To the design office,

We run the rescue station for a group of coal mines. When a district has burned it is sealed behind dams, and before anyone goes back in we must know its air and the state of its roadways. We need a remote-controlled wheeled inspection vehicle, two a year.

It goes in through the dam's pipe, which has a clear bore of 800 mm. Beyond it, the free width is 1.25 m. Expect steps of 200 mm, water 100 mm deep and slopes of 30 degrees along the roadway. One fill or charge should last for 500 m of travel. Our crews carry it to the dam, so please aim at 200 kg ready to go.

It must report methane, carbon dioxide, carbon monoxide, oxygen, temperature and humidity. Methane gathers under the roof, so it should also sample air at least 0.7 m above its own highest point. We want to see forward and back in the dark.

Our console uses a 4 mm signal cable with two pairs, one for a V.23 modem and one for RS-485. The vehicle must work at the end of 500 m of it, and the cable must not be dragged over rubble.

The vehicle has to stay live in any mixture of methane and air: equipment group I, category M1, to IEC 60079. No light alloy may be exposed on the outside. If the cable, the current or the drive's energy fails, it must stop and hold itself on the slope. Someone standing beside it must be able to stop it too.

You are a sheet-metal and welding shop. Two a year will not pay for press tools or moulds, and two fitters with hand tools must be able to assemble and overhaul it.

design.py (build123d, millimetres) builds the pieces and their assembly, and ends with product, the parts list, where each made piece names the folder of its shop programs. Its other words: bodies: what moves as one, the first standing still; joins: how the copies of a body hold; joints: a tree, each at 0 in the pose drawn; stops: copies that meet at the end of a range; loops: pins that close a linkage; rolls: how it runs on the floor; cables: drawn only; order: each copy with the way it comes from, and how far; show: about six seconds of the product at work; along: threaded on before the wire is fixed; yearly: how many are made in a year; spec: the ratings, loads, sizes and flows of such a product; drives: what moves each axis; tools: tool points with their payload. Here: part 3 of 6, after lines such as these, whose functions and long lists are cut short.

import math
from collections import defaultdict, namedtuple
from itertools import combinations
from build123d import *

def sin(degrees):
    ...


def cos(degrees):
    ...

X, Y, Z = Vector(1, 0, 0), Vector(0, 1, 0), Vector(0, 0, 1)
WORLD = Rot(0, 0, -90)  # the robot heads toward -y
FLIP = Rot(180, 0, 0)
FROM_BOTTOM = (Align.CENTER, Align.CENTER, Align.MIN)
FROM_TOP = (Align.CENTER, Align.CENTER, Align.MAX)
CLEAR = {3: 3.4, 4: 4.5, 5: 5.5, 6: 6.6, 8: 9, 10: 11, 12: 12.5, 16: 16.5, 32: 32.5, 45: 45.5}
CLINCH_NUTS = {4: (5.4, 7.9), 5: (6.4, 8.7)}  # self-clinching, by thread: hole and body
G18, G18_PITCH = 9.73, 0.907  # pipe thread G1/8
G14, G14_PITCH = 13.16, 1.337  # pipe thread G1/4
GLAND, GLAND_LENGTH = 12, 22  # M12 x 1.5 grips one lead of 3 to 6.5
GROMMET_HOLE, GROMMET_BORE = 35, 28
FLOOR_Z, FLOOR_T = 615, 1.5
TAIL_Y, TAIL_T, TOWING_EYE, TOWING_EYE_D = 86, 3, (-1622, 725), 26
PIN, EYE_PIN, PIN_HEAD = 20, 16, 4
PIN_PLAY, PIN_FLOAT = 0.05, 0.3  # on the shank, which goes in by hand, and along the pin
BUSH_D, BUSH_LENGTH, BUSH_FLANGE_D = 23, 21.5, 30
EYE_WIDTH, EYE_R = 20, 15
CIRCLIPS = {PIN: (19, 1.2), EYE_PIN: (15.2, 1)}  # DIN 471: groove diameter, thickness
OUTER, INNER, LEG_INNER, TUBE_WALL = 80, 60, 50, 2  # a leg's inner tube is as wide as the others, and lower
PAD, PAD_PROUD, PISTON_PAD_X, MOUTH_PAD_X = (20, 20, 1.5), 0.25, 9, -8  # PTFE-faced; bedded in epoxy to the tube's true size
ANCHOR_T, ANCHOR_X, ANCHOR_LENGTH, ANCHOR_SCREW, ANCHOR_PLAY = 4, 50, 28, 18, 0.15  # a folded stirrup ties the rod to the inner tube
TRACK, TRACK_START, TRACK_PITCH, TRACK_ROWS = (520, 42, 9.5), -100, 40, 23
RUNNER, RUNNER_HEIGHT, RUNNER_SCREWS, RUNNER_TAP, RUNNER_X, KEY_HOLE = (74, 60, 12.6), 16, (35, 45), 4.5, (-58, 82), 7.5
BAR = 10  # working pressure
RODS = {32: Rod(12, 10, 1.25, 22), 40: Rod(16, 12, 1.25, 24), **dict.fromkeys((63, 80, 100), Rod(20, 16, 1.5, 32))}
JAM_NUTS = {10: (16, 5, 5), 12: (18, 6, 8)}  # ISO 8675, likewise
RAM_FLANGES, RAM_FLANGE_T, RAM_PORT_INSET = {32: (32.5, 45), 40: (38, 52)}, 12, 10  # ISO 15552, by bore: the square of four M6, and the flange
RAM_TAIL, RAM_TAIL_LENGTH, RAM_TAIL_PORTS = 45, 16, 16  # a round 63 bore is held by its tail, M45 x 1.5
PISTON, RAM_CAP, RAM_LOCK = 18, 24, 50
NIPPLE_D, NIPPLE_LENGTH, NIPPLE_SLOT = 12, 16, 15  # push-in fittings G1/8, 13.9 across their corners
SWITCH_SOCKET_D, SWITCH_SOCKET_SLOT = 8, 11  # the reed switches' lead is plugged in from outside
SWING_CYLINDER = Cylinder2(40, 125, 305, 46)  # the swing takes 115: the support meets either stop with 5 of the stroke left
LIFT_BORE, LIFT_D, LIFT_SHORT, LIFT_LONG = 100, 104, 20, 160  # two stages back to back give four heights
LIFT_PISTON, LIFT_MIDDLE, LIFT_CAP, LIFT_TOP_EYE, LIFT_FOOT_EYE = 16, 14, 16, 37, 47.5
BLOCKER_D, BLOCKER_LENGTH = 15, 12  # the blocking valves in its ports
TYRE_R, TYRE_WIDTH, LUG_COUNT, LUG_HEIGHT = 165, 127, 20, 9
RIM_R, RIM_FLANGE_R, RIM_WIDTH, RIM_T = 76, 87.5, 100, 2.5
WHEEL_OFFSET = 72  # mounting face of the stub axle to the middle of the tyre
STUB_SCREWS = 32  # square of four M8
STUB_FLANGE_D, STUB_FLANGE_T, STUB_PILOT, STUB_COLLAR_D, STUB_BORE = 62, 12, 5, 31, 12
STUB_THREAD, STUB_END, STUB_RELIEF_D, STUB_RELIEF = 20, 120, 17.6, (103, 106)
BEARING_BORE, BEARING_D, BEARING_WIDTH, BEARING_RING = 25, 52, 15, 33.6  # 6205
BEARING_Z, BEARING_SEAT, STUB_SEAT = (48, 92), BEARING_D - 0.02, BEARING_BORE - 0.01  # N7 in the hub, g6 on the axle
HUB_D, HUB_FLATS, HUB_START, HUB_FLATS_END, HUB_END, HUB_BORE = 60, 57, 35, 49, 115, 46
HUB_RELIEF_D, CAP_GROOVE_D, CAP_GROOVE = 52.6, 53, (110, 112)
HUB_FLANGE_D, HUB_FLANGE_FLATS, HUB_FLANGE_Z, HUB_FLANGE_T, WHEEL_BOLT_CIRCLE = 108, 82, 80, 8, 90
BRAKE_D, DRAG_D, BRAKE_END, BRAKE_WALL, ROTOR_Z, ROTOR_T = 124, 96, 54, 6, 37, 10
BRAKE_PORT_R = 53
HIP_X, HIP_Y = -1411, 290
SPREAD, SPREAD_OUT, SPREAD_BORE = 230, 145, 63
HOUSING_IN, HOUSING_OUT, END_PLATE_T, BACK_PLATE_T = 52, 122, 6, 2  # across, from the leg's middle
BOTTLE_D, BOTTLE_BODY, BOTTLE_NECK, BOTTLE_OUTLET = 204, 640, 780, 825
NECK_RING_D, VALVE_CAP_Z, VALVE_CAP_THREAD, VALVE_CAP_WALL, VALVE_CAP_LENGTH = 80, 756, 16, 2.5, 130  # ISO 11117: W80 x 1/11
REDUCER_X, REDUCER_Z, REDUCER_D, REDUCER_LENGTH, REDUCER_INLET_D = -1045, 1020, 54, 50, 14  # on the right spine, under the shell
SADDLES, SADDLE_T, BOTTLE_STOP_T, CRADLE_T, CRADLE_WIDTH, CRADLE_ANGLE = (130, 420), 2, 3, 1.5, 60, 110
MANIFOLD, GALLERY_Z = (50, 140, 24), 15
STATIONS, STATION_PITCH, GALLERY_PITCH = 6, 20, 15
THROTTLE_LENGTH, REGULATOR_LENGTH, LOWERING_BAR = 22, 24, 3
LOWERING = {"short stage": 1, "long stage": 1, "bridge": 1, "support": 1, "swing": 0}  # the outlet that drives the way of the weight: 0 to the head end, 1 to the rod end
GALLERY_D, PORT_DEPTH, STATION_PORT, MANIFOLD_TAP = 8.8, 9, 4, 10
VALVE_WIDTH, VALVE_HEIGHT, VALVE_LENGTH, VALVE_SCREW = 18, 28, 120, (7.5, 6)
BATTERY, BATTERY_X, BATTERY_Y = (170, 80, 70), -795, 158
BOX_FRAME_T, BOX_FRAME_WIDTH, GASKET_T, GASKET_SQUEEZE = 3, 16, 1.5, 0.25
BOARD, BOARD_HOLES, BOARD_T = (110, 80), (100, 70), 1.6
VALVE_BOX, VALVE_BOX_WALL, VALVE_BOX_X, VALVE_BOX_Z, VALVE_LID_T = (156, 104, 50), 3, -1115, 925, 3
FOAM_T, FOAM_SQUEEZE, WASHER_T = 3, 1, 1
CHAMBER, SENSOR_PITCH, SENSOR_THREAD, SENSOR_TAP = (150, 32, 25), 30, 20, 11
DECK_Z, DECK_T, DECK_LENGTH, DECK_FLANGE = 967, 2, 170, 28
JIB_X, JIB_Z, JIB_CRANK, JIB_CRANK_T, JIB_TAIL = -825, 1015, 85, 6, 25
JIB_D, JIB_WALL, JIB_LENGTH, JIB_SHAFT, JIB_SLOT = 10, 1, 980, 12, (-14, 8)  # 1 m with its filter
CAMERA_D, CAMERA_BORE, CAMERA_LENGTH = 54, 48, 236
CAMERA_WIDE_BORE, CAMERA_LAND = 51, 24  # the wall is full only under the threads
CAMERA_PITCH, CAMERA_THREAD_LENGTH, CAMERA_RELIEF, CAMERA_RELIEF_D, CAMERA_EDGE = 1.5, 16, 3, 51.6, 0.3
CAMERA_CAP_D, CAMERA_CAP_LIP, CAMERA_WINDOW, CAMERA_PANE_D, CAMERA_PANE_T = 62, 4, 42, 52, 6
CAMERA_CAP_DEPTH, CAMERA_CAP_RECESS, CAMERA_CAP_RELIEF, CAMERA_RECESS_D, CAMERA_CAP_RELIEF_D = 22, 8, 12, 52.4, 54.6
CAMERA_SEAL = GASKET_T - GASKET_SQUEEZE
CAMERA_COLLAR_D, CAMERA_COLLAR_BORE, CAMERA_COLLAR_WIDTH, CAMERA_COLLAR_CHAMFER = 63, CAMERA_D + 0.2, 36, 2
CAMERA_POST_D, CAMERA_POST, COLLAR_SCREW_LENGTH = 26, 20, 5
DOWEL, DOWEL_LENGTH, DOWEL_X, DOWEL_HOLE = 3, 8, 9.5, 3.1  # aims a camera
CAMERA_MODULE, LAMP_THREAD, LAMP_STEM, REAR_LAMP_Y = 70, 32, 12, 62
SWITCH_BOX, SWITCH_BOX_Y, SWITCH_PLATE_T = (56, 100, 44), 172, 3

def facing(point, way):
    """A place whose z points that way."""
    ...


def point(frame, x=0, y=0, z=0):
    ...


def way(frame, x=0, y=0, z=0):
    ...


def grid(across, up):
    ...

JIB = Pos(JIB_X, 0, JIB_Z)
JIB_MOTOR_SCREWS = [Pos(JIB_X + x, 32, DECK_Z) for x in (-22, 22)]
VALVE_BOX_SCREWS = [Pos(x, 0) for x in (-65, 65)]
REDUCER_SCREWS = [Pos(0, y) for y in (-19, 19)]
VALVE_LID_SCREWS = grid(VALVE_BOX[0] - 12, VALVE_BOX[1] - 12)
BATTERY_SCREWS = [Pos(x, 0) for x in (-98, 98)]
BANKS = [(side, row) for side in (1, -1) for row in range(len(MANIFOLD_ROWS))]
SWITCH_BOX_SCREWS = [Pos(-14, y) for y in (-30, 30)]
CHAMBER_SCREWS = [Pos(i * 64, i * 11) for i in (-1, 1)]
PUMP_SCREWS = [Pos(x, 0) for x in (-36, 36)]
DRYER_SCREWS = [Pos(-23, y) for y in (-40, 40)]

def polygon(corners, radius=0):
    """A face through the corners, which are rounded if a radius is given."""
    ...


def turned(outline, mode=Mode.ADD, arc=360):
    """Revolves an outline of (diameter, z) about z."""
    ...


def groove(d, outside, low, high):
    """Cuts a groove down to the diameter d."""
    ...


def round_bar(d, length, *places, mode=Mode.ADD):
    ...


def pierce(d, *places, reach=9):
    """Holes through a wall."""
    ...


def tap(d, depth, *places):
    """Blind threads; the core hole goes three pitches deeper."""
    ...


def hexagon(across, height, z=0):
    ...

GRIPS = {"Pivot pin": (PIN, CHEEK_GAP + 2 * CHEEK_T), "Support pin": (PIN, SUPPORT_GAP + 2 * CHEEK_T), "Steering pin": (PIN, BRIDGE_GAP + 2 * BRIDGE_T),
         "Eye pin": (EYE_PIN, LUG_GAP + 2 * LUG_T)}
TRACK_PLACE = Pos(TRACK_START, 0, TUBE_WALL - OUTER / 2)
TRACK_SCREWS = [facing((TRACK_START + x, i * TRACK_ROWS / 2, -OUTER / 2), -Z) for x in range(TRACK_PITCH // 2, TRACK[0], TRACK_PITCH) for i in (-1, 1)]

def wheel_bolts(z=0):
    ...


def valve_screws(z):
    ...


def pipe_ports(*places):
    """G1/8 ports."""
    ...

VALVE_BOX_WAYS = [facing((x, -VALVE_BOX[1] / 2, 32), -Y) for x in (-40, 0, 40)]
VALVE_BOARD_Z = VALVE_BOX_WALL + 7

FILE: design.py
def make_valve_box():
    length, width, depth = VALVE_BOX
    with BuildPart() as box:
        with BuildSketch():
            RectangleRounded(length, width, 6)
        extrude(amount=depth)
        with BuildSketch(Plane.XY.offset(VALVE_BOX_WALL)):
            RectangleRounded(length - 2 * VALVE_BOX_WALL, width - 2 * VALVE_BOX_WALL, 3)
        extrude(amount=depth, mode=Mode.SUBTRACT)
        round_bar(11, depth, *VALVE_LID_SCREWS)
        round_bar(8, VALVE_BOARD_Z, *grid(*BOARD_HOLES))
        pierce(2.3, *(Pos(0, 0, depth) * p for p in VALVE_LID_SCREWS), reach=10)
        pierce(2.3, *(Pos(0, 0, VALVE_BOARD_Z) * p for p in grid(*BOARD_HOLES)), reach=8.5)
        pierce(CLEAR[5], *VALVE_BOX_SCREWS)
        pierce(CLEAR[GLAND], *VALVE_BOX_WAYS, reach=4)
    return box.part


def make_valve_box_gasket():
    length, width, _ = VALVE_BOX
    with BuildPart() as gasket:
        with BuildSketch():
            RectangleRounded(length, width, 6)
            RectangleRounded(length - 12, width - 12, 18, mode=Mode.SUBTRACT)
        extrude(amount=FOAM_T)
        pierce(3, *VALVE_LID_SCREWS)
    return gasket.part


def make_valve_box_lid():
    with BuildPart() as lid:
        with BuildSketch():
            RectangleRounded(*VALVE_BOX[:2], 6)
        extrude(amount=VALVE_LID_T)
        pierce(CLEAR[3], *VALVE_LID_SCREWS)
    return lid.part


def bare_board():
    with BuildPart() as board:
        Box(*BOARD, BOARD_T, align=FROM_BOTTOM)
        pierce(3.2, *grid(*BOARD_HOLES))
    return board.part


def make_main_board():
    return bare_board()


def make_camera_board():
    return bare_board()


def make_sensor_board():
    return bare_board()


def make_valve_board():
    return bare_board()


def sensor_places():
    return [Pos((i - 1.5) * SENSOR_PITCH, 0, CHAMBER[2]) for i in range(4)]


def chamber_ports():
    return [facing((i * CHAMBER[0] / 2, 0, 10), i * X) for i in (-1, 1)]


def make_sensor_chamber():
    with BuildPart() as chamber:
        Box(*CHAMBER, align=FROM_BOTTOM)
        tap(SENSOR_THREAD, SENSOR_TAP, *sensor_places())
        pierce(GALLERY_D, facing((0, 0, 10), X), reach=CHAMBER[0])
        pipe_ports(*chamber_ports())
        pierce(CLEAR[3], *CHAMBER_SCREWS, reach=CHAMBER[2])
    return chamber.part


# ================================================================ cameras: z along the line of sight, from the middle
def make_camera_barrel():
    run_out = CAMERA_LENGTH / 2 - CAMERA_THREAD_LENGTH
    with BuildPart() as barrel:
        Cylinder(CAMERA_D / 2, CAMERA_LENGTH)
        chamfer(barrel.edges().filter_by(GeomType.CIRCLE), 1)
        Hole(CAMERA_BORE / 2)
        Cylinder(CAMERA_WIDE_BORE / 2, CAMERA_LENGTH - 2 * CAMERA_LAND, mode=Mode.SUBTRACT)
        for end in (-1, 1):
            groove(CAMERA_RELIEF_D, CAMERA_D, end * run_out, end * (run_out - CAMERA_RELIEF))
        chamfer(barrel.edges().filter_by(GeomType.CIRCLE).group_by(SortBy.RADIUS)[-1].sort_by(Axis.Z)[1:-1], CAMERA_EDGE)
    return barrel.part


COLLAR_SCREW = facing((CAMERA_D / 2 + COLLAR_SCREW_LENGTH, 0, 0), X)  # holds the barrel in its place until it is welded


def make_camera_collar():
    with BuildPart() as collar:
        Cylinder(CAMERA_COLLAR_D / 2, CAMERA_COLLAR_WIDTH)
        chamfer(collar.edges().filter_by(GeomType.CIRCLE), CAMERA_COLLAR_CHAMFER)
        Hole(CAMERA_COLLAR_BORE / 2)
        pierce(4, COLLAR_SCREW)
    return collar.part


def make_camera_post():
    with BuildPart() as post:
        Cylinder(CAMERA_POST_D / 2, CAMERA_POST, align=FROM_BOTTOM)
        Hole(5)
        pierce(DOWEL, Pos(DOWEL_X, 0), reach=CAMERA_POST)
    return post.part


def make_camera_cap():
    """A cap nut; z = 0 is the face that bears on the gasket."""
    with BuildPart() as cap:
        turned([(CAMERA_WINDOW, 0), (CAMERA_RECESS_D, 0), (CAMERA_RECESS_D, -CAMERA_CAP_RECESS), (CAMERA_CAP_RELIEF_D, -CAMERA_CAP_RECESS),
                (CAMERA_CAP_RELIEF_D, -CAMERA_CAP_RELIEF), (CAMERA_D, -CAMERA_CAP_RELIEF), (CAMERA_D, -CAMERA_CAP_DEPTH), (CAMERA_CAP_D - 2, -CAMERA_CAP_DEPTH),
                (CAMERA_CAP_D, 1 - CAMERA_CAP_DEPTH), (CAMERA_CAP_D, CAMERA_CAP_LIP - 2), (CAMERA_CAP_D - 4, CAMERA_CAP_LIP), (CAMERA_WINDOW, CAMERA_CAP_LIP)])
    return cap.part


def make_camera_gasket():
    with BuildPart() as gasket:
        Cylinder(CAMERA_PANE_D / 2, GASKET_T)
        Hole(CAMERA_WINDOW / 2)
    return gasket.part


def make_camera_back():
    with BuildPart() as back:
        Cylinder(CAMERA_PANE_D / 2, CAMERA_PANE_T, align=FROM_BOTTOM)
        Hole(GLAND / 2)
    return back.part


# ================================================================ bought: cylinders, x along the rod
def barrel_d(bore):
    return bore + 5


def along_x(x=0, y=0, z=0):
    return Pos(x, y, z) * Rot(0, 90, 0)


def ram_length(stroke, lock):
    return 2 * RAM_CAP + PISTON + stroke + (RAM_LOCK if lock else 0)


def ram_fittings(bore, lock):
    """The tips of the push-in fittings behind a built-in cylinder: head end, rod end, rod lock; and last the socket of its switches."""
    if bore in RAM_FLANGES:
        out, x = RAM_FLANGES[bore][1] / 2 - RAM_PORT_INSET, -NIPPLE_LENGTH
        spots = [(0, -out), (0, out), (0, 0), (out, 0)]
    else:
        out, x = RAM_TAIL_PORTS / 2, -RAM_TAIL_LENGTH - NIPPLE_LENGTH
        spots = [(-out, -out), (out, -out), (-out, out), (out, out)]
    return [facing((x, y, z), -X) for y, z in spots[:2 + lock] + spots[-1:]]


def ram_screws(bore):
    square = RAM_FLANGES[bore][0]
    return [facing((0, 0, 0), -X) * p for p in grid(square, square)]


def make_ram_body(bore, stroke, lock):
    """A round cylinder that is held at its rear, where its ports are: by a flange, or by a threaded tail."""
    length, (*ports, socket) = ram_length(stroke, lock), ram_fittings(bore, lock)
    with BuildPart() as body:
        round_bar(barrel_d(bore), length, along_x())
        if bore in RAM_FLANGES:
            with BuildSketch(Plane.YZ):
                RectangleRounded(RAM_FLANGES[bore][1], RAM_FLANGES[bore][1], 4)
            extrude(amount=RAM_FLANGE_T)
            pierce(6, *ram_screws(bore), reach=RAM_FLANGE_T)
        else:
            round_bar(RAM_TAIL, RAM_TAIL_LENGTH, along_x(-RAM_TAIL_LENGTH))
        nipples(*ports)
        round_bar(SWITCH_SOCKET_D, NIPPLE_LENGTH, socket * FLIP)
        round_bar(bore, PISTON + stroke + 0.4, along_x(RAM_CAP - 0.2), mode=Mode.SUBTRACT)
        round_bar(RODS[bore].d + 0.2, length, along_x(RAM_CAP), mode=Mode.SUBTRACT)
    return body.part


def make_ram_rod(bore, shoulder):
    with BuildPart() as rod:
        round_bar(bore - 0.2, PISTON, along_x(RAM_CAP))
        round_bar(RODS[bore].d, shoulder - RAM_CAP, along_x(RAM_CAP))
        round_bar(RODS[bore].thread, RODS[bore].length, along_x(shoulder))
    return rod.part


def jam_nut_height(t):
    return JAM_NUTS[RODS[t.bore].thread][1]


def rod_shoulder(t):
    return t.root + t.reach - ANCHOR_X - jam_nut_height(t)


def make_track():
    with BuildPart() as track:
        Box(*TRACK, align=(Align.MIN, Align.CENTER, Align.MIN))
        pierce(4, *(TRACK_PLACE.inverse() * p for p in TRACK_SCREWS))
    return track.part


def make_runner():
    """Its back lies on z = 0."""
    with BuildPart() as runner:
        Box(*RUNNER, align=FROM_TOP)
        with Locations((0, 0, TRACK[2] + 0.05 - RUNNER_HEIGHT)):
            Box(RUNNER[0], TRACK[1] + 0.1, TRACK[2], align=FROM_TOP, mode=Mode.SUBTRACT)
        pierce(4, *grid(*RUNNER_SCREWS), reach=RUNNER_TAP)
    return runner.part


SPREAD_SHOULDER = TAIL_Y + HIP_Y - SPREAD_OUT + HOUSING_OUT


def eye(x, neck):
    """A plain bearing eye at x, on a neck that reaches that far along the rod."""
    round_bar(2 * EYE_R, EYE_WIDTH, facing((x, -EYE_WIDTH / 2, 0), Y))
    with Locations((x + neck / 2, 0, 0)):
        Box(abs(neck), EYE_WIDTH, 22)
    pierce(EYE_PIN, facing((x, 0, 0), Y), reach=EYE_WIDTH)


EYE_NECK, ROD_NECK = 32, 26


def port_side(c):
    return Y if c is SWING_CYLINDER else Z


def cylinder_ports(c):
    """Tips of the push-in fittings of a pinned cylinder: head end, rod end, rod lock."""
    end = EYE_NECK + ram_length(c.stroke, False)
    return [facing(X * x + port_side(c) * (c.size / 2 + NIPPLE_LENGTH), port_side(c)) for x in (EYE_NECK + RAM_CAP / 2, end - RAM_CAP / 2, end + RAM_LOCK / 2)]


def cylinder_socket(c):
    """Where the lead leaves the rail of reed switches."""
    return facing(X * (EYE_NECK + RAM_CAP + PISTON) + port_side(c) * (c.size / 2 + 3), port_side(c))


def nipples(*tips):
    round_bar(NIPPLE_D, NIPPLE_LENGTH + 3, *(p * FLIP for p in tips))


def make_pinned_body(c, square):
    length, bore_length = ram_length(c.stroke, False), PISTON + c.stroke
    with BuildPart() as body:
        for start, run, size in ((0, RAM_CAP, c.size), (RAM_CAP, bore_length, c.size - 2), (length - RAM_CAP, RAM_CAP, c.size), (length, RAM_LOCK, c.size - 2)):
            with BuildSketch(Plane.YZ.offset(EYE_NECK + start)):
                RectangleRounded(size, size, 8) if square else Circle(size / 2)
            extrude(amount=run)
        eye(0, EYE_NECK)
        nipples(*cylinder_ports(c))
        with Locations(X * (EYE_NECK + length / 2) + port_side(c) * (c.size / 2 - 0.5)):  # reed switches
            Box(c.stroke, 7, 7)
        round_bar(c.bore, bore_length + 0.4, along_x(EYE_NECK + RAM_CAP - 0.2), mode=Mode.SUBTRACT)
        round_bar(RODS[c.bore].d + 0.2, length + RAM_LOCK, along_x(EYE_NECK + RAM_CAP), mode=Mode.SUBTRACT)
    return body.part


def make_eyed_rod(bore, piston, start, centre):
    with BuildPart() as rod:
        round_bar(bore - 0.2, piston, along_x(start))
        round_bar(RODS[bore].d, centre - start - ROD_NECK - 2, along_x(start))
        round_bar(RODS[bore].thread, centre - start - EYE_R, along_x(start))
        eye(centre, -ROD_NECK)
    return rod.part


def lift_stage(stroke):
    """From the middle of the two-stage barrel to the end of one stage."""
    return LIFT_MIDDLE / 2 + LIFT_PISTON + stroke + LIFT_CAP


LIFT_PORT_X = (LIFT_CAP / 2 - lift_stage(LIFT_SHORT), -8, 8, lift_stage(LIFT_LONG) - LIFT_CAP / 2)
*LIFT_PORTS, LIFT_PILOT = (facing((x, LIFT_D / 2 + BLOCKER_LENGTH + NIPPLE_LENGTH, 0), Y) for x in (*LIFT_PORT_X, -32))
LIFT_SOCKET = facing((40, LIFT_D / 2 + BLOCKER_LENGTH + 6, 0), Y)


def make_lift_barrel():
    """A blocking valve sits in each port; a common pilot line opens them."""
    with BuildPart() as barrel:
        round_bar(LIFT_D, lift_stage(LIFT_SHORT) + lift_stage(LIFT_LONG), along_x(-lift_stage(LIFT_SHORT)))
        round_bar(BLOCKER_D, BLOCKER_LENGTH + 1, *(p * Pos(0, 0, -NIPPLE_LENGTH) * FLIP for p in (*LIFT_PORTS, LIFT_PILOT)))
        round_bar(4, LIFT_PORT_X[-1] - LIFT_PORT_X[0], along_x(LIFT_PORT_X[0], (LIFT_D + BLOCKER_LENGTH) / 2))
        nipples(*LIFT_PORTS, LIFT_PILOT)
        round_bar(SWITCH_SOCKET_D, BLOCKER_LENGTH + 7, LIFT_SOCKET * FLIP)
        for stroke, turn in ((LIFT_LONG, Pos()), (LIFT_SHORT, Rot(0, 0, 180))):
            round_bar(LIFT_BORE, LIFT_PISTON + stroke + 0.4, turn * along_x(LIFT_MIDDLE / 2 - 0.2), mode=Mode.SUBTRACT)
            round_bar(RODS[LIFT_BORE].d + 0.2, lift_stage(stroke), turn * along_x(LIFT_MIDDLE / 2), mode=Mode.SUBTRACT)
    return barrel.part


JIB_MOTOR_PORTS = [facing((x, 54 + NIPPLE_LENGTH, 6), Y) for x in (-8, 8)]


def make_jib_actuator():
    drop = JIB_Z - DECK_Z
    with BuildPart() as body:
        round_bar(62, 44, facing((0, 10, 0), Y))
        with Locations((0, 32, -drop)):
            Box(62, 44, drop, align=FROM_BOTTOM)
        nipples(*JIB_MOTOR_PORTS)
        round_bar(JIB_SHAFT + 4.1, 30, facing((0, 10, 0), Y), mode=Mode.SUBTRACT)
        pierce(5, *(JIB.inverse() * p for p in JIB_MOTOR_SCREWS), reach=10)
    return body.part


def make_jib_shaft():
    with BuildPart() as shaft:
        with BuildSketch(Plane.XZ.offset(JIB_CRANK_T / 2 - 0.3)):
            Circle(JIB_SHAFT / 2)
            Rectangle(JIB_SHAFT - 3, JIB_SHAFT, mode=Mode.INTERSECT)
        extrude(amount=-JIB_CRANK_T)
        round_bar(JIB_SHAFT + 4, 36.9, facing((0, JIB_CRANK_T / 2, 0), Y))
        pierce(5, facing((0, 0, 0), Y))
    return shaft.part


def make_intake_filter():
    with BuildPart() as cap:
        turned([(JIB_D + 0.1, -10), (16, -10), (16, 17), (10, 20), (0, 20), (0, 16), (JIB_D - 2, 16), (JIB_D - 2, 0), (JIB_D + 0.1, 0)])
    return cap.part


# ================================================================ bought: wheels
def make_tyre():
    crown, half, bead = TYRE_R - LUG_HEIGHT, TYRE_WIDTH / 2, RIM_WIDTH / 2 - RIM_T
    side = [(RIM_R, bead), (RIM_FLANGE_R + 1, bead), (RIM_FLANGE_R + 12, half - 2), (crown - 10, half - 2), (crown, 30)]
    cavity = [(RIM_R, bead - 9), (RIM_FLANGE_R + 5, bead - 9), (RIM_FLANGE_R + 16, half - 8), (crown - 15, half - 8), (crown - 6, 28)]
    shoulder = [(crown - 3, 22), (TYRE_R - 0.5, 22), (TYRE_R - 3, 44), (TYRE_R - 12, half - 2), (crown - 22, half), (crown - 30, half - 5), (crown - 12, half - 9)]
    centre = [(crown - 3, 2), (TYRE_R, 2), (TYRE_R, 18), (crown - 3, 18)]
    step = 360 / LUG_COUNT
    with BuildPart() as tyre:
        for half_section, radius, mode in ((side, 24, Mode.ADD), (cavity, 18, Mode.SUBTRACT)):
            section = polygon(half_section + [(r, -z) for r, z in half_section[::-1]])
            section = section.fillet_2d(radius, [v for v in section.vertices() if v.X > RIM_FLANGE_R + 20])
            revolve(Plane.XZ * section, Axis.Z, mode=mode)
        blocks = []
        for outline, hand, turn in ((shoulder, 1, 0), (centre, 1, 0.5), (shoulder, -1, 0.5), (centre, -1, 0)):
            block = Solid.revolve(Plane.XZ * polygon([(r, hand * z) for r, z in outline]), 0.6 * step, Axis.Z)
            blocks += [Rot(0, 0, (i + turn - 0.3) * step) * block for i in range(LUG_COUNT)]
        add(blocks)
    return tyre.part


def make_wheel_rim():
    half, t, disc = RIM_WIDTH / 2, RIM_T, HUB_FLANGE_Z - WHEEL_OFFSET
    outside = [(2 * RIM_FLANGE_R, half), (2 * RIM_FLANGE_R, half - t), (2 * RIM_R, half - t), (2 * RIM_R, 26), (2 * RIM_R - 14, 18)]
    inside = [(2 * RIM_R - 14 - 2 * t, 19), (2 * RIM_R - 2 * t, 27), (2 * RIM_R - 2 * t, half - 3), (2 * RIM_R + 1, half)]
    with BuildPart() as rim:
        turned([*outside, *((d, -z) for d, z in outside[::-1]), *((d, -z) for d, z in inside[::-1]), *inside])
        turned([(HUB_D + 0.4, disc), (2 * RIM_R - 15, disc), (2 * RIM_R - 15, disc + t), (HUB_D + 0.4, disc + t)])
        pierce(CLEAR[10], *wheel_bolts(disc))
        round_bar(7, 26, facing((RIM_R - 4.5, 0, 23), (-1, 0, 1.2)))  # valve stem
    return rim.part


BRAKE_PORT = facing((0, BRAKE_PORT_R, STUB_FLANGE_T - NIPPLE_LENGTH), -Z)


def make_brake_housing(d, port):
    with BuildPart() as housing:
        floor, bore, room = STUB_FLANGE_T + BRAKE_WALL, HUB_D + 3, d - 12
        turned([(STUB_COLLAR_D + 0.2, STUB_FLANGE_T), (d - 4, STUB_FLANGE_T), (d, STUB_FLANGE_T + 2), (d, BRAKE_END - 2), (d - 4, BRAKE_END), (bore, BRAKE_END),
                (bore, ROTOR_Z + ROTOR_T), (room, ROTOR_Z + ROTOR_T), (room, ROTOR_Z), (bore, ROTOR_Z), (bore, floor), (STUB_COLLAR_D + 0.2, floor)])
        pierce(CLEAR[8], *grid(STUB_SCREWS, STUB_SCREWS), reach=floor)
        if port:
            nipples(BRAKE_PORT)
            round_bar(8.5, 3, *(Rot(0, 0, a) * Pos(0, BRAKE_PORT_R, STUB_FLANGE_T - 3) for a in (-30, 30)))  # release screws, for towing
    return housing.part


def make_brake_rotor(d):
    with BuildPart() as rotor:
        with BuildSketch(Plane.XY.offset(ROTOR_Z)):
            Circle(d / 2 - 7)
        extrude(amount=ROTOR_T)
        with BuildSketch(Plane.XY.offset(ROTOR_Z)):
            Circle(HUB_D / 2 + 0.15)
            RegularPolygon(HUB_FLATS / 2 + 0.1, 6, major_radius=False, rotation=30, mode=Mode.INTERSECT)
        extrude(amount=ROTOR_T, mode=Mode.SUBTRACT)
    return rotor.part


def make_ring(bore, d, height):
    with BuildPart() as made:
        turned([(bore, 0), (d, 0), (d, height), (bore, height)])
    return made.part


CAP_Z = BEARING_Z[1] + BEARING_WIDTH + 1


def make_hub_cap():
    end, skirt, (low, high) = STUB_END + 5, BEARING_D - 0.1, CAP_GROOVE
    with BuildPart() as cap:
        turned([(skirt - 2.4, CAP_Z), (skirt, CAP_Z), (skirt, low + 0.1), (CAP_GROOVE_D - 0.3, high - 0.6), (CAP_GROOVE_D - 0.3, high - 0.1), (skirt, high - 0.1),
                (skirt, HUB_END), (BEARING_D + 5, HUB_END), (BEARING_D + 5, HUB_END + 2), (BEARING_D - 2, HUB_END + 2),
                (BEARING_D - 8, end), (0, end), (0, end - 1.2), (BEARING_D - 10, end - 1.2), (skirt - 2.4, HUB_END)])
    return cap.part


SLIP_RING_END = STUB_END + 34


def make_slip_ring_housing():
    with BuildPart() as housing:
        turned([(BEARING_D - 6, CAP_Z), (BEARING_D - 0.1, CAP_Z), (BEARING_D - 0.1, HUB_END), (BEARING_D + 5, HUB_END), (BEARING_D + 5, STUB_END + 6), (34, STUB_END + 6), (34, SLIP_RING_END),
                (0, SLIP_RING_END), (0, SLIP_RING_END - 4), (20.2, SLIP_RING_END - 4), (20.2, STUB_END + 2), (BEARING_D - 6, STUB_END + 2)])
    return housing.part


def make_slip_ring_core():
    with BuildPart() as core:
        turned([(7, STUB_END - 15), (STUB_BORE - 0.1, STUB_END - 15), (STUB_BORE - 0.1, STUB_END), (20, STUB_END), (20, SLIP_RING_END - 4.1), (0, SLIP_RING_END - 4.1), (0, STUB_END), (7, STUB_END)])
    return core.part


# ================================================================ bought: gas supply
OUTLET_THREAD = 24.32  # W24.32 x 1/14, for nitrogen


def make_nitrogen_bottle():
    r, wall = BOTTLE_D / 2, 5
    with BuildPart() as bottle:
        for inset, mode in ((0, Mode.ADD), (wall, Mode.SUBTRACT)):
            with BuildSketch(Plane.XZ) as section:
                with Locations((0, 2 * inset)):
                    Rectangle(r - inset, BOTTLE_BODY + r - 3 * inset, align=(Align.MIN, Align.MIN))
                fillet(section.vertices().group_by(Axis.X)[-1].sort_by(Axis.Y)[-1], r - inset - 12)
                fillet(section.vertices().group_by(Axis.Y)[0].sort_by(Axis.X)[-1], 18 - inset)
            revolve(axis=Axis.Z, mode=mode)
        neck = BOTTLE_BODY + r - wall + 0.5
        ring = [(64, neck), (NECK_RING_D + 6, neck + 6), (NECK_RING_D + 6, VALVE_CAP_Z), (NECK_RING_D, VALVE_CAP_Z), (NECK_RING_D, VALVE_CAP_Z + VALVE_CAP_THREAD)]
        turned([(0, neck), *ring, (52, BOTTLE_NECK), (30, BOTTLE_NECK), (30, BOTTLE_OUTLET + 22), (12, BOTTLE_OUTLET + 22),
                (12, BOTTLE_OUTLET + 34), (54, BOTTLE_OUTLET + 34), (54, BOTTLE_OUTLET + 48), (0, BOTTLE_OUTLET + 52)])  # neck ring, valve and handwheel
        round_bar(OUTLET_THREAD, 34, along_x(0, 0, BOTTLE_OUTLET))
    return bottle.part


def make_valve_cap():
    """It stays on in service: the hand reaches the wheel by its open end, and the connector passes its window."""
    r, window = NECK_RING_D / 2 + VALVE_CAP_WALL, BOTTLE_OUTLET - VALVE_CAP_Z
    with BuildPart() as cap:
        for inset, mode in ((0, Mode.ADD), (VALVE_CAP_WALL, Mode.SUBTRACT)):
            with BuildSketch(Plane.XZ) as section:
                Rectangle(r - inset, VALVE_CAP_LENGTH - inset, align=(Align.MIN, Align.MIN))
                fillet(section.vertices().group_by(Axis.X)[-1].sort_by(Axis.Y)[-1], 9 - inset)
            revolve(axis=Axis.Z, mode=mode)
        pierce(66, Pos(0, 0, VALVE_CAP_LENGTH))
        pierce(54, facing((r, 0, window), X), reach=r / 2)
    return cap.part


CONNECTOR_MOUTH = facing((24, 0, 32), X)


def make_bottle_connector():
    """z along the bottle's outlet, x toward the bottle's foot."""
    with BuildPart() as connector:
        extrude(*hexagon(30, 18), dir=Z)
        round_bar(20, 40, Pos())
        round_bar(12, 24, CONNECTOR_MOUTH * FLIP)
        round_bar(14, 28, facing((0, 0, 32), -X))  # filling port: the bottle is filled in place
        round_bar(OUTLET_THREAD, 14, Pos(), mode=Mode.SUBTRACT)
    return connector.part


REDUCER_PORT_Z = 28
REDUCER_INLET = facing((0, 0, -14), -Z)
REDUCER_OUTLET = Plane(origin=(34, 0, REDUCER_PORT_Z), x_dir=Z, z_dir=X).location
REDUCER_TAP = Rot(0, 0, 152) * facing((36, 0, REDUCER_PORT_Z), X)  # at the bottle's pressure
PRESSURE_SENSOR_LENGTH = 26


def make_reducer():
    """Its back lies on the spine, which its inlet passes; x forward, y up."""
    with BuildPart() as reducer:
        round_bar(REDUCER_D, REDUCER_LENGTH, Pos())
        round_bar(REDUCER_INLET_D, REDUCER_LENGTH + 20, REDUCER_INLET * FLIP)
        stem = Rot(0, 0, 198)
        round_bar(12, 14, stem * facing((24, 0, REDUCER_PORT_Z), X))
        round_bar(40, 20, stem * Pos(54, 0, REDUCER_PORT_Z - 10), Pos(0, 0, REDUCER_LENGTH + 4))  # bottle and line gauges
        round_bar(16, 46, facing((0, 0, REDUCER_PORT_Z), Y))  # relief valve
        round_bar(20, 12, REDUCER_OUTLET * FLIP, REDUCER_TAP * FLIP)
        pierce(G14, REDUCER_OUTLET, REDUCER_TAP, reach=11)
        pierce(5, *REDUCER_SCREWS, reach=10)
    return reducer.part


MAIN_VALVE = (44, 40, 34)
MAIN_VALVE_OUTLETS = {(side, row): facing((-side * (MAIN_VALVE[0] / 2 + NIPPLE_LENGTH), 16 * row - 8, 22), -side * X) for side, row in BANKS}
MAIN_VALVE_PLUG = Pos(0, 0, MAIN_VALVE[2] + 26)

def make_main_valve():
    with BuildPart() as valve:
        Box(*MAIN_VALVE, align=FROM_BOTTOM)
        Cylinder(G14 / 2, 8, align=FROM_TOP)
        round_bar(22, 26, MAIN_VALVE_PLUG * FLIP)  # coil
        round_bar(11, 10, facing((0, -MAIN_VALVE[1] / 2, 18), -Y))  # silencer
        nipples(*MAIN_VALVE_OUTLETS.values())
    return valve.part


STRAP_WIDTH = 25


def make_bottle_strap():
    r = BOTTLE_D / 2
    edge = (r + CRADLE_T) * sin(CRADLE_ANGLE / 2 + 1), -(r + CRADLE_T) * cos(CRADLE_ANGLE / 2 + 1)
    with BuildPart() as strap:
        for grow, mode in ((0.8, Mode.ADD), (0, Mode.SUBTRACT)):
            with BuildSketch():
                Circle(r + CRADLE_T + grow)
                Polygon((0, 0), (-3 * edge[0], 3 * edge[1] + 12 * grow), (3 * edge[0], 3 * edge[1] + 12 * grow), align=None, mode=Mode.INTERSECT)
                Circle(r - 0.04 + grow)
                if grow:
                    with Locations((0, r)):
                        Rectangle(24, 5)  # lock
            extrude(amount=STRAP_WIDTH, mode=mode)
    return strap.part


VALVE_PORTS = [Pos(x, 0, VALVE_HEIGHT + 12) for x in (-16, 16)]


def make_valve(sprung):
    """The 5/3 valve has two coils. The 3/2 valve has one, blanks the manifold's exhaust ports, and vents through a silencer of its own."""
    with BuildPart() as valve:
        Box(MANIFOLD[0] + 4, VALVE_WIDTH, VALVE_HEIGHT, align=FROM_BOTTOM)
        with Locations((0, 0, 3)):
            Box(VALVE_LENGTH - 52, VALVE_WIDTH - 4, VALVE_HEIGHT - 7, align=FROM_BOTTOM)
        with Locations(*((i * (VALVE_LENGTH - 28) / 2, 0, 1) for i in (-1, 1)[sprung:])):
            Box(28, VALVE_WIDTH - 1, VALVE_HEIGHT + 3, align=FROM_BOTTOM)
        if sprung:
            round_bar(10, 14, facing((26 - VALVE_LENGTH / 2, 0, VALVE_HEIGHT / 2), -X))
        round_bar(10 if sprung else 14, 13, *(p * FLIP for p in VALVE_PORTS))
        round_bar(4 if sprung else G18, 10, *(p * FLIP for p in VALVE_PORTS), mode=Mode.SUBTRACT)
        pierce(3.2, *valve_screws(0), reach=VALVE_HEIGHT + 1)
        pierce(STATION_PORT, *(Pos(i * GALLERY_PITCH, 0) for i in ((0,) if sprung else (-1, 0, 1))))
    return valve.part


def make_outlet_plug():
    with BuildPart() as plug:
        turned([(0, -10), (3, -10), (4.04, -9), (4.04, 0), (3.5, 0), (3.5, 8), (7, 8), (7, 11), (0, 11)])
    return plug.part


def make_throttle():
    """One needle meters the gas in, the other out; each has a lock nut."""
    with BuildPart() as throttle:
        turned([(3, -6), (G18, -6), (G18, 0), (13, 0), (13, THROTTLE_LENGTH - 5), (10, THROTTLE_LENGTH - 5), (10, THROTTLE_LENGTH), (3, THROTTLE_LENGTH)])
        round_bar(8, 11, *(facing((3 * i, 0, 9), i * X) for i in (1, -1)))
    return throttle.part


def make_lowering_regulator():
    with BuildPart() as regulator:
        turned([(4, -6), (G18, -6), (G18, 0), (15, 0), (15, REGULATOR_LENGTH), (G18, REGULATOR_LENGTH), (G18, REGULATOR_LENGTH - 8), (4, REGULATOR_LENGTH - 8)])
        round_bar(13, 26, facing((3, 0, 8), X))  # spring and setting screw
    return regulator.part


def throttle_seats(duty):
    return [port * Pos(0, 0, REGULATOR_LENGTH * (LOWERING.get(duty) == i)) for i, port in enumerate(VALVE_PORTS)]


def make_hose_tail():
    with BuildPart() as tail:
        bore = JIB_D - 2 * JIB_WALL
        turned([(2.5, -10), (bore - 0.1, -10), (bore - 0.1, 0), (JIB_D, 0), (JIB_D, 3), (3.5, 3), (3.5, 7), (4.2, 7), (3.2, 12), (2.5, 12)])
    return tail.part


FITTING_LENGTH = 16


def make_push_in_fitting():
    with BuildPart() as fitting:
        turned([(0, -6), (G18, -6), (G18, 0), (12, 0), (12, FITTING_LENGTH), (0, FITTING_LENGTH)])
        extrude(*hexagon(12, 6), dir=Z)
        Hole(2.5, FITTING_LENGTH + 1)
    return fitting.part


ELBOW_SEAT = Plane(origin=(0, MANIFOLD[1] / 2, GALLERY_Z), x_dir=Z, z_dir=Y).location
ELBOW_MOUTH = facing((20, 0, 13), X)


def make_push_in_elbow():
    with BuildPart() as elbow:
        turned([(0, -6), (G18, -6), (G18, 0), (12, 0), (12, 20), (0, 20)])
        extrude(*hexagon(12, 6), dir=Z)
        round_bar(11, 20, ELBOW_MOUTH * FLIP)
        round_bar(5, 21, Pos(0, 0, -6), ELBOW_MOUTH * FLIP, mode=Mode.SUBTRACT)
    return elbow.part


def make_port_plug():
    with BuildPart() as plug:
        turned([(0, -6), (G18, -6), (G18, 0), (14, 0), (14, 3), (0, 3)])
        extrude(*hexagon(5, 5, -2), dir=Z, mode=Mode.SUBTRACT)
    return plug.part


def make_silencer():
    with BuildPart() as silencer:
        turned([(5, -6), (G18, -6), (G18, 0), (11, 0), (8, 16), (0, 16), (0, 10), (5, 10)])
        extrude(*hexagon(12, 3), dir=Z)
    return silencer.part


# ================================================================ bought: instruments
BATTERY_SOCKET, BATTERY_INLET = (facing((-BATTERY[0] / 2 - 12, y, 45), -X) for y in (-15, 15))  # supply and charge


def make_battery():
    with BuildPart() as pack:
        with BuildSketch():
            RectangleRounded(*BATTERY[:2], 6)
        extrude(amount=BATTERY[2])
        with BuildSketch():
            SlotCenterToCenter(2 * BATTERY_SCREWS[1].position.X, 20)  # two feet
        extrude(amount=10)
        round_bar(16, 12, BATTERY_SOCKET * FLIP, BATTERY_INLET * FLIP)
        pierce(5, *BATTERY_SCREWS, reach=10)
    return pack.part


STOP_BUTTON, KEY_SWITCH = (Pos(0, y, SWITCH_BOX[2]) for y in (22, -26))
SWITCH_BOX_LEADS = [facing((-SWITCH_BOX[0] / 2 - 10, y, 14), -X) for y in (-30, -12)]


def make_control_station():
    with BuildPart() as station:
        with BuildSketch():
            RectangleRounded(*SWITCH_BOX[:2], 6)
        extrude(amount=SWITCH_BOX[2])
        fillet(station.faces().sort_by(Axis.Z)[-1].edges(), 3)
        round_bar(28, 8, STOP_BUTTON, KEY_SWITCH)
        with Locations(KEY_SWITCH):
            Box(2.5, 10, 8, align=FROM_BOTTOM, mode=Mode.SUBTRACT)
        round_bar(14, 10, *(p * FLIP for p in SWITCH_BOX_LEADS))
        pierce(5, *SWITCH_BOX_SCREWS, reach=10)
    return station.part


def make_stop_button():
    with BuildPart() as button:
        turned([(0, 8), (20, 8), (20, 14), (40, 16), (40, 24), (0, 24)])
        fillet(button.edges().sort_by(Axis.Z)[-1], 5)
    return button.part


def make_screw_in_head(thread, length, d, height):
    with BuildPart() as head:
        turned([(0, -length), (thread, -length), (thread, 0), (d, 0), (d, height - 2), (d - 4, height), (0, height)])
    return head.part


def make_camera_pane():
    with BuildPart() as pane:
        Cylinder(CAMERA_PANE_D / 2, CAMERA_PANE_T, align=FROM_BOTTOM)
    return pane.part


def make_lamp():
    with BuildPart() as lamp:
        turned([(0, -LAMP_STEM), (LAMP_THREAD, -LAMP_STEM), (LAMP_THREAD, 0), (46, 0), (56, 10), (56, 24), (48, 24), (46, 20), (0, 21)])
    return lamp.part


PUMP_PORTS = [facing((x, 15 + NIPPLE_LENGTH, 16), Y) for x in (-22, -6)]
DRYER_PORTS = [facing((0, i * (70 + NIPPLE_LENGTH), 21), i * Y) for i in (-1, 1)]


def make_pump():
    with BuildPart() as pump:
        Box(82, 26, 2, align=FROM_BOTTOM)
        with Locations((-14, 0, 0)):
            Box(32, 30, 32, align=FROM_BOTTOM)
        round_bar(26, 28, along_x(2, 0, 16))
        round_bar(5, NIPPLE_LENGTH + 1, *(p * FLIP for p in PUMP_PORTS))
        pierce(CLEAR[3], *PUMP_SCREWS, reach=3)
    return pump.part


def make_dryer():
    with BuildPart() as dryer:
        round_bar(34, 140, facing((0, -70, 21), Y))
        with Locations(*(Pos(10, 0) * p for p in DRYER_SCREWS)):
            Box(32, 14, 2, align=FROM_BOTTOM)
        with Locations(*((0, p.position.Y) for p in DRYER_SCREWS)):
            Box(8, 8, 8, align=FROM_BOTTOM)
        nipples(*DRYER_PORTS)
        pierce(CLEAR[3], *DRYER_SCREWS, reach=3)
    return dryer.part


def make_camera_module():
    """The barrel's end lies on z = 0. A hood that reaches the pane keeps the light of its LED ring out of the lens."""
    with BuildPart() as module:
        turned([(0, -CAMERA_MODULE), (CAMERA_BORE - 0.2, -CAMERA_MODULE), (CAMERA_BORE - 0.2, -8), (24, -8), (24, CAMERA_SEAL), (22, CAMERA_SEAL), (16, -1), (0, -3)])
        with PolarLocations(16.5, 8):
            round_bar(5, 5, Pos(0, 0, -8))
    return module.part


# ================================================================ bought: standard parts
def make_cap_screw(d, length):
    head = {3: 5.5, 4: 7, 6: 10, 8: 13}[d]
    with BuildPart() as screw:
        turned([(0, -length), (d, -length), (d, 0), (head, 0), (head, 0.9 * d), (head - 0.2 * d, d), (0, d)])
        extrude(*hexagon(0.78 * d, 0.55 * d, 0.45 * d), dir=Z, mode=Mode.SUBTRACT)
    return screw.part


def make_button_screw(d, length, head=None, height=None):
    head, height = head or 1.9 * d, height or 0.55 * d
    with BuildPart() as screw:
        turned([(0, -length), (d, -length), (d, 0), (head, 0), (head, 0.2 * height), (0.8 * head, 0.7 * height), (0.45 * head, height), (0, height)])
        extrude(*hexagon(0.6 * d, height, 0.4 * height), dir=Z, mode=Mode.SUBTRACT)
    return screw.part


def make_set_screw(d, length):
    with BuildPart() as screw:
        turned([(0, -length), (0.65 * d, -length), (d, 0.7 - length), (d, 0), (0, 0)])
        extrude(*hexagon(d / 2, d / 2, -d / 2), dir=Z, mode=Mode.SUBTRACT)
    return screw.part


def make_hexagon_bolt(d, length):
    with BuildPart() as bolt:
        extrude(*hexagon(1.6 * d, 0.64 * d), dir=Z)
        Cylinder(d / 2, length, align=FROM_TOP)
    return bolt.part


def make_nut(d, across, height):
    with BuildPart() as made:
        extrude(*hexagon(across, height), dir=Z)
        corner = across * 0.045
        turned([(d, 0), (across, 0), (across * 1.16, corner), (across * 1.16, height - corner), (across, height), (d, height)], Mode.INTERSECT)
    return made.part


def make_ring_nut():
    with BuildPart() as made:
        turned([(RAM_TAIL, 0), (65, 0), (65, 7.5), (56, 10), (RAM_TAIL, 10)])
        with PolarLocations(32.5, 4):
            Box(5, 6, 10, align=FROM_BOTTOM, mode=Mode.SUBTRACT)
    return made.part


def make_dowel():
    with BuildPart() as dowel:
        Cylinder(DOWEL / 2, DOWEL_LENGTH, align=FROM_BOTTOM)
        chamfer(dowel.edges().filter_by(GeomType.CIRCLE), 0.3)
    return dowel.part


def make_clinch_nut(d):
    shank, body = CLINCH_NUTS[d]
    with BuildPart() as made:
        turned([(d, -0.9), (shank, -0.9), (shank, 0), (body, 0), (body, 2), (d, 2)])
    return made.part


def make_flanged_bush():
    """z = 0 is the flange's underside; the flange is as thick as the wall."""
    wall = (BUSH_D - PIN) / 2
    with BuildPart() as bush:
        turned([(PIN, wall - BUSH_LENGTH), (BUSH_D - 1, wall - BUSH_LENGTH), (BUSH_D, wall - BUSH_LENGTH + 1), (BUSH_D, 0), (BUSH_FLANGE_D, 0), (BUSH_FLANGE_D, wall), (PIN, wall)])
    return bush.part


def make_slide_pad():
    with BuildPart() as pad:
        Box(*PAD, align=FROM_BOTTOM)
    return pad.part


def make_tube_plug(side, wall, head, depth, square=True):
    """The tube's end lies on z = 0; the ribs are drawn as the tube squeezes them."""
    ribs = [(wall - 0.04, -depth * rib / 4.6, 0.9, Mode.ADD) for rib in (1, 2, 3, 4)]
    with BuildPart() as plug:
        for inset, z, height, mode in ((0, 0, head, Mode.ADD), (wall + 1.2, -depth, depth, Mode.ADD), *ribs, (wall + 2.8, -depth, depth, Mode.SUBTRACT)):
            with BuildSketch(Plane.XY.offset(z)):
                RectangleRounded(side - 2 * inset, side - 2 * inset, max(2 * wall - inset, 0.5)) if square else Circle(side / 2 - inset)
            extrude(amount=height, mode=mode)
        fillet(plug.faces().sort_by(Axis.Z)[-1].edges(), 0.4 * head)
    return plug.part


def make_hose_tie(t, under=0):
    """Drawn round an outer tube, the hoses on its +z face, and a bar that thick under it."""
    with BuildPart() as tie:
        for grow, mode in ((1.2, Mode.ADD), (-0.04, Mode.SUBTRACT)):
            with BuildSketch(Plane.YZ):
                with Locations((0, -under / 2)):
                    RectangleRounded(OUTER + 2 * grow, OUTER + under + 2 * grow, 2 * t.wall + grow)
                with Locations((0, OUTER / 2)):
                    RectangleRounded(9 + 2 * grow, 9 + 2 * grow, 2 + grow)
            extrude(amount=2.4, both=True, mode=mode)
    return tie.part


def make_circlip(d):
    groove, thick = CIRCLIPS[d]
    with BuildPart() as clip:
        with BuildSketch():
            with Locations((0, 0.5)):
                Circle(groove / 2 + 2.1)
            with Locations((0, -groove / 2 - 1.2)):
                RectangleRounded(11, 4.6, 1)
            Circle(groove / 2, mode=Mode.SUBTRACT)
            with Locations((0, -groove / 2)):
                Rectangle(3.4, 10, mode=Mode.SUBTRACT)
        extrude(amount=thick)
    return clip.part


def make_cable_gland():
    with BuildPart() as gland:
        turned([(0, -8), (GLAND, -8), (GLAND, 5.5), (16.8, 5.5), (16.8, 16), (12, GLAND_LENGTH), (0, GLAND_LENGTH)])
        extrude(*hexagon(15, 3.5), dir=Z)
        Hole(3.25, GLAND_LENGTH + 1)
    return gland.part


def make_grommet():
    lip, t = GROMMET_HOLE + 7, 2.2
    with BuildPart() as grommet:
        turned([(GROMMET_BORE, t), (lip - t, t), (lip, 0), (GROMMET_HOLE, 0), (GROMMET_HOLE, -FLOOR_T), (lip, -FLOOR_T), (lip - t, -FLOOR_T - t), (GROMMET_BORE, -FLOOR_T - t)])
    return grommet.part


# ================================================================ putting it together
PLACES, BODIES = defaultdict(list), defaultdict(list, hull=[])
JOINS, JOINTS, LOOPS, DRIVES, STOPS, ORDER = [], [], [], [], [], []


def listed(p):
    """A point or direction of the robot, in the shop's frame."""
    return [round(v, 4) for v in point(WORLD, *p)]


class Bench:
    """Pieces in the order in which they go together. Places and directions are given in the bench's frame."""

    def __init__(self, name, body="hull", frame=Pos()):
        self.name, self.body, self.frame, self.steps = name, body, frame, []

    def lay(self, piece, place=Pos(), body=None):
        PLACES[piece].append(WORLD * self.frame * place)
        copy = f"{piece}-{len(PLACES[piece])}"
        BODIES[body or self.body].append(copy)
        return copy

    def step(self, copies, come, travel, **more):
        self.steps.append({"put": copies, "from": listed(way(self.frame, *come)), "travel": travel, **more})

    def fit(self, piece, place=Pos(), come=None, travel=60, body=None, **joins):
        """One piece; it comes along its own z unless told otherwise."""
        copy = self.lay(piece, place, body)
        self.step([copy], come or way(place, z=1), travel)
        join(copy, **joins)
        return copy

    def each(self, piece, places, travel=30, body=None, opening=None, **joins):
        """Small parts, each along its own z, after passing an opening if they lie in a box; those that come the same way share a step."""
        ways = defaultdict(list)
        for place in places:
            copy = self.lay(piece, place, body)
            ways[tuple(round(v, 6) for v in way(place, z=1))].append(copy)
            join(copy, **joins)
        for come, copies in ways.items():
            more = {"path": [listed(way(self.frame, *come) * travel), listed(way(self.frame, *opening) * opening.length)]} if opening else {}
            self.step(copies, come, travel, **more)
        return [copy for copies in ways.values() for copy in copies]

    def mount(self, bench, come, travel, **more):
        """What was built on another bench."""
        ORDER.append({"group": bench.name, "steps": bench.steps})
        self.step([f"@{bench.name}"], come, travel, **more)


def join(copy, **joins):
    for kind, others in joins.items():
        JOINS.extend([copy, other, kind] for other in ([others] if isinstance(others, str) else others))


def lifted(places, by):
    return [p * Pos(0, 0, by) for p in places]


def behind(places, by):
    """On the far side of a wall that thick, facing away."""
    return [p * Pos(0, 0, -by) * FLIP for p in places]


def joint(name, kind, on, moves, at, axis, span=None, **more):
    JOINTS.append({"name": name, "type": kind, "on": on, "moves": moves, "at": listed(at), "axis": listed(axis), **({"range": span} if span else {}), **more})


def push(bore):
    """Force of a cylinder in N, less a tenth for its seals."""
    return 0.9 * BAR / 10 * math.pi / 4 * bore ** 2


def pull(bore):
    return push(bore) - push(RODS[bore].d)


def drive(name, by, rated, speed, brake=False):
    """A hinge is rated at the lever that its cylinder has as drawn; the peak is the cylinder's without its seals' loss."""
    DRIVES.append({"joint": name, "by": list(by), "rated": round(rated), "peak": round(rated / 0.9), "speed": speed, "brake": brake})


def lever(pivot, a, b):
    """Distance in m of a cylinder's line from a pivot."""
    return abs((a - pivot).cross((b - a).normalized()).Y) / 1000


def pin_joint(piece, centre, head, body, cheeks):
    """A pin through a fork, with its circlip. Medium retaining compound under its head keeps it from turning in the fork."""
    d, grip = GRIPS[piece]
    place = facing(centre + head * grip / 2, head)
    pin_copy = robot.fit(piece, place, travel=grip + 8, body=body, glue=cheeks if piece == "Steering pin" else cheeks[head.Y > 0])
    robot.fit(f"Circlip {d}", place * Pos(0, 0, -grip - PIN_FLOAT - 0.05) * FLIP, travel=12, body=body, snap=pin_copy)


def fork(bench, piece, place, thickness, gap, come, weld):
    """Two plates, right and left, that take an eye or a boss between them."""
    return [bench.fit(piece, Pos(0, i * (gap + thickness) / 2) * place, come, weld=weld) for i in (-1, 1)]


robot, FORKS = Bench("robot"), {}
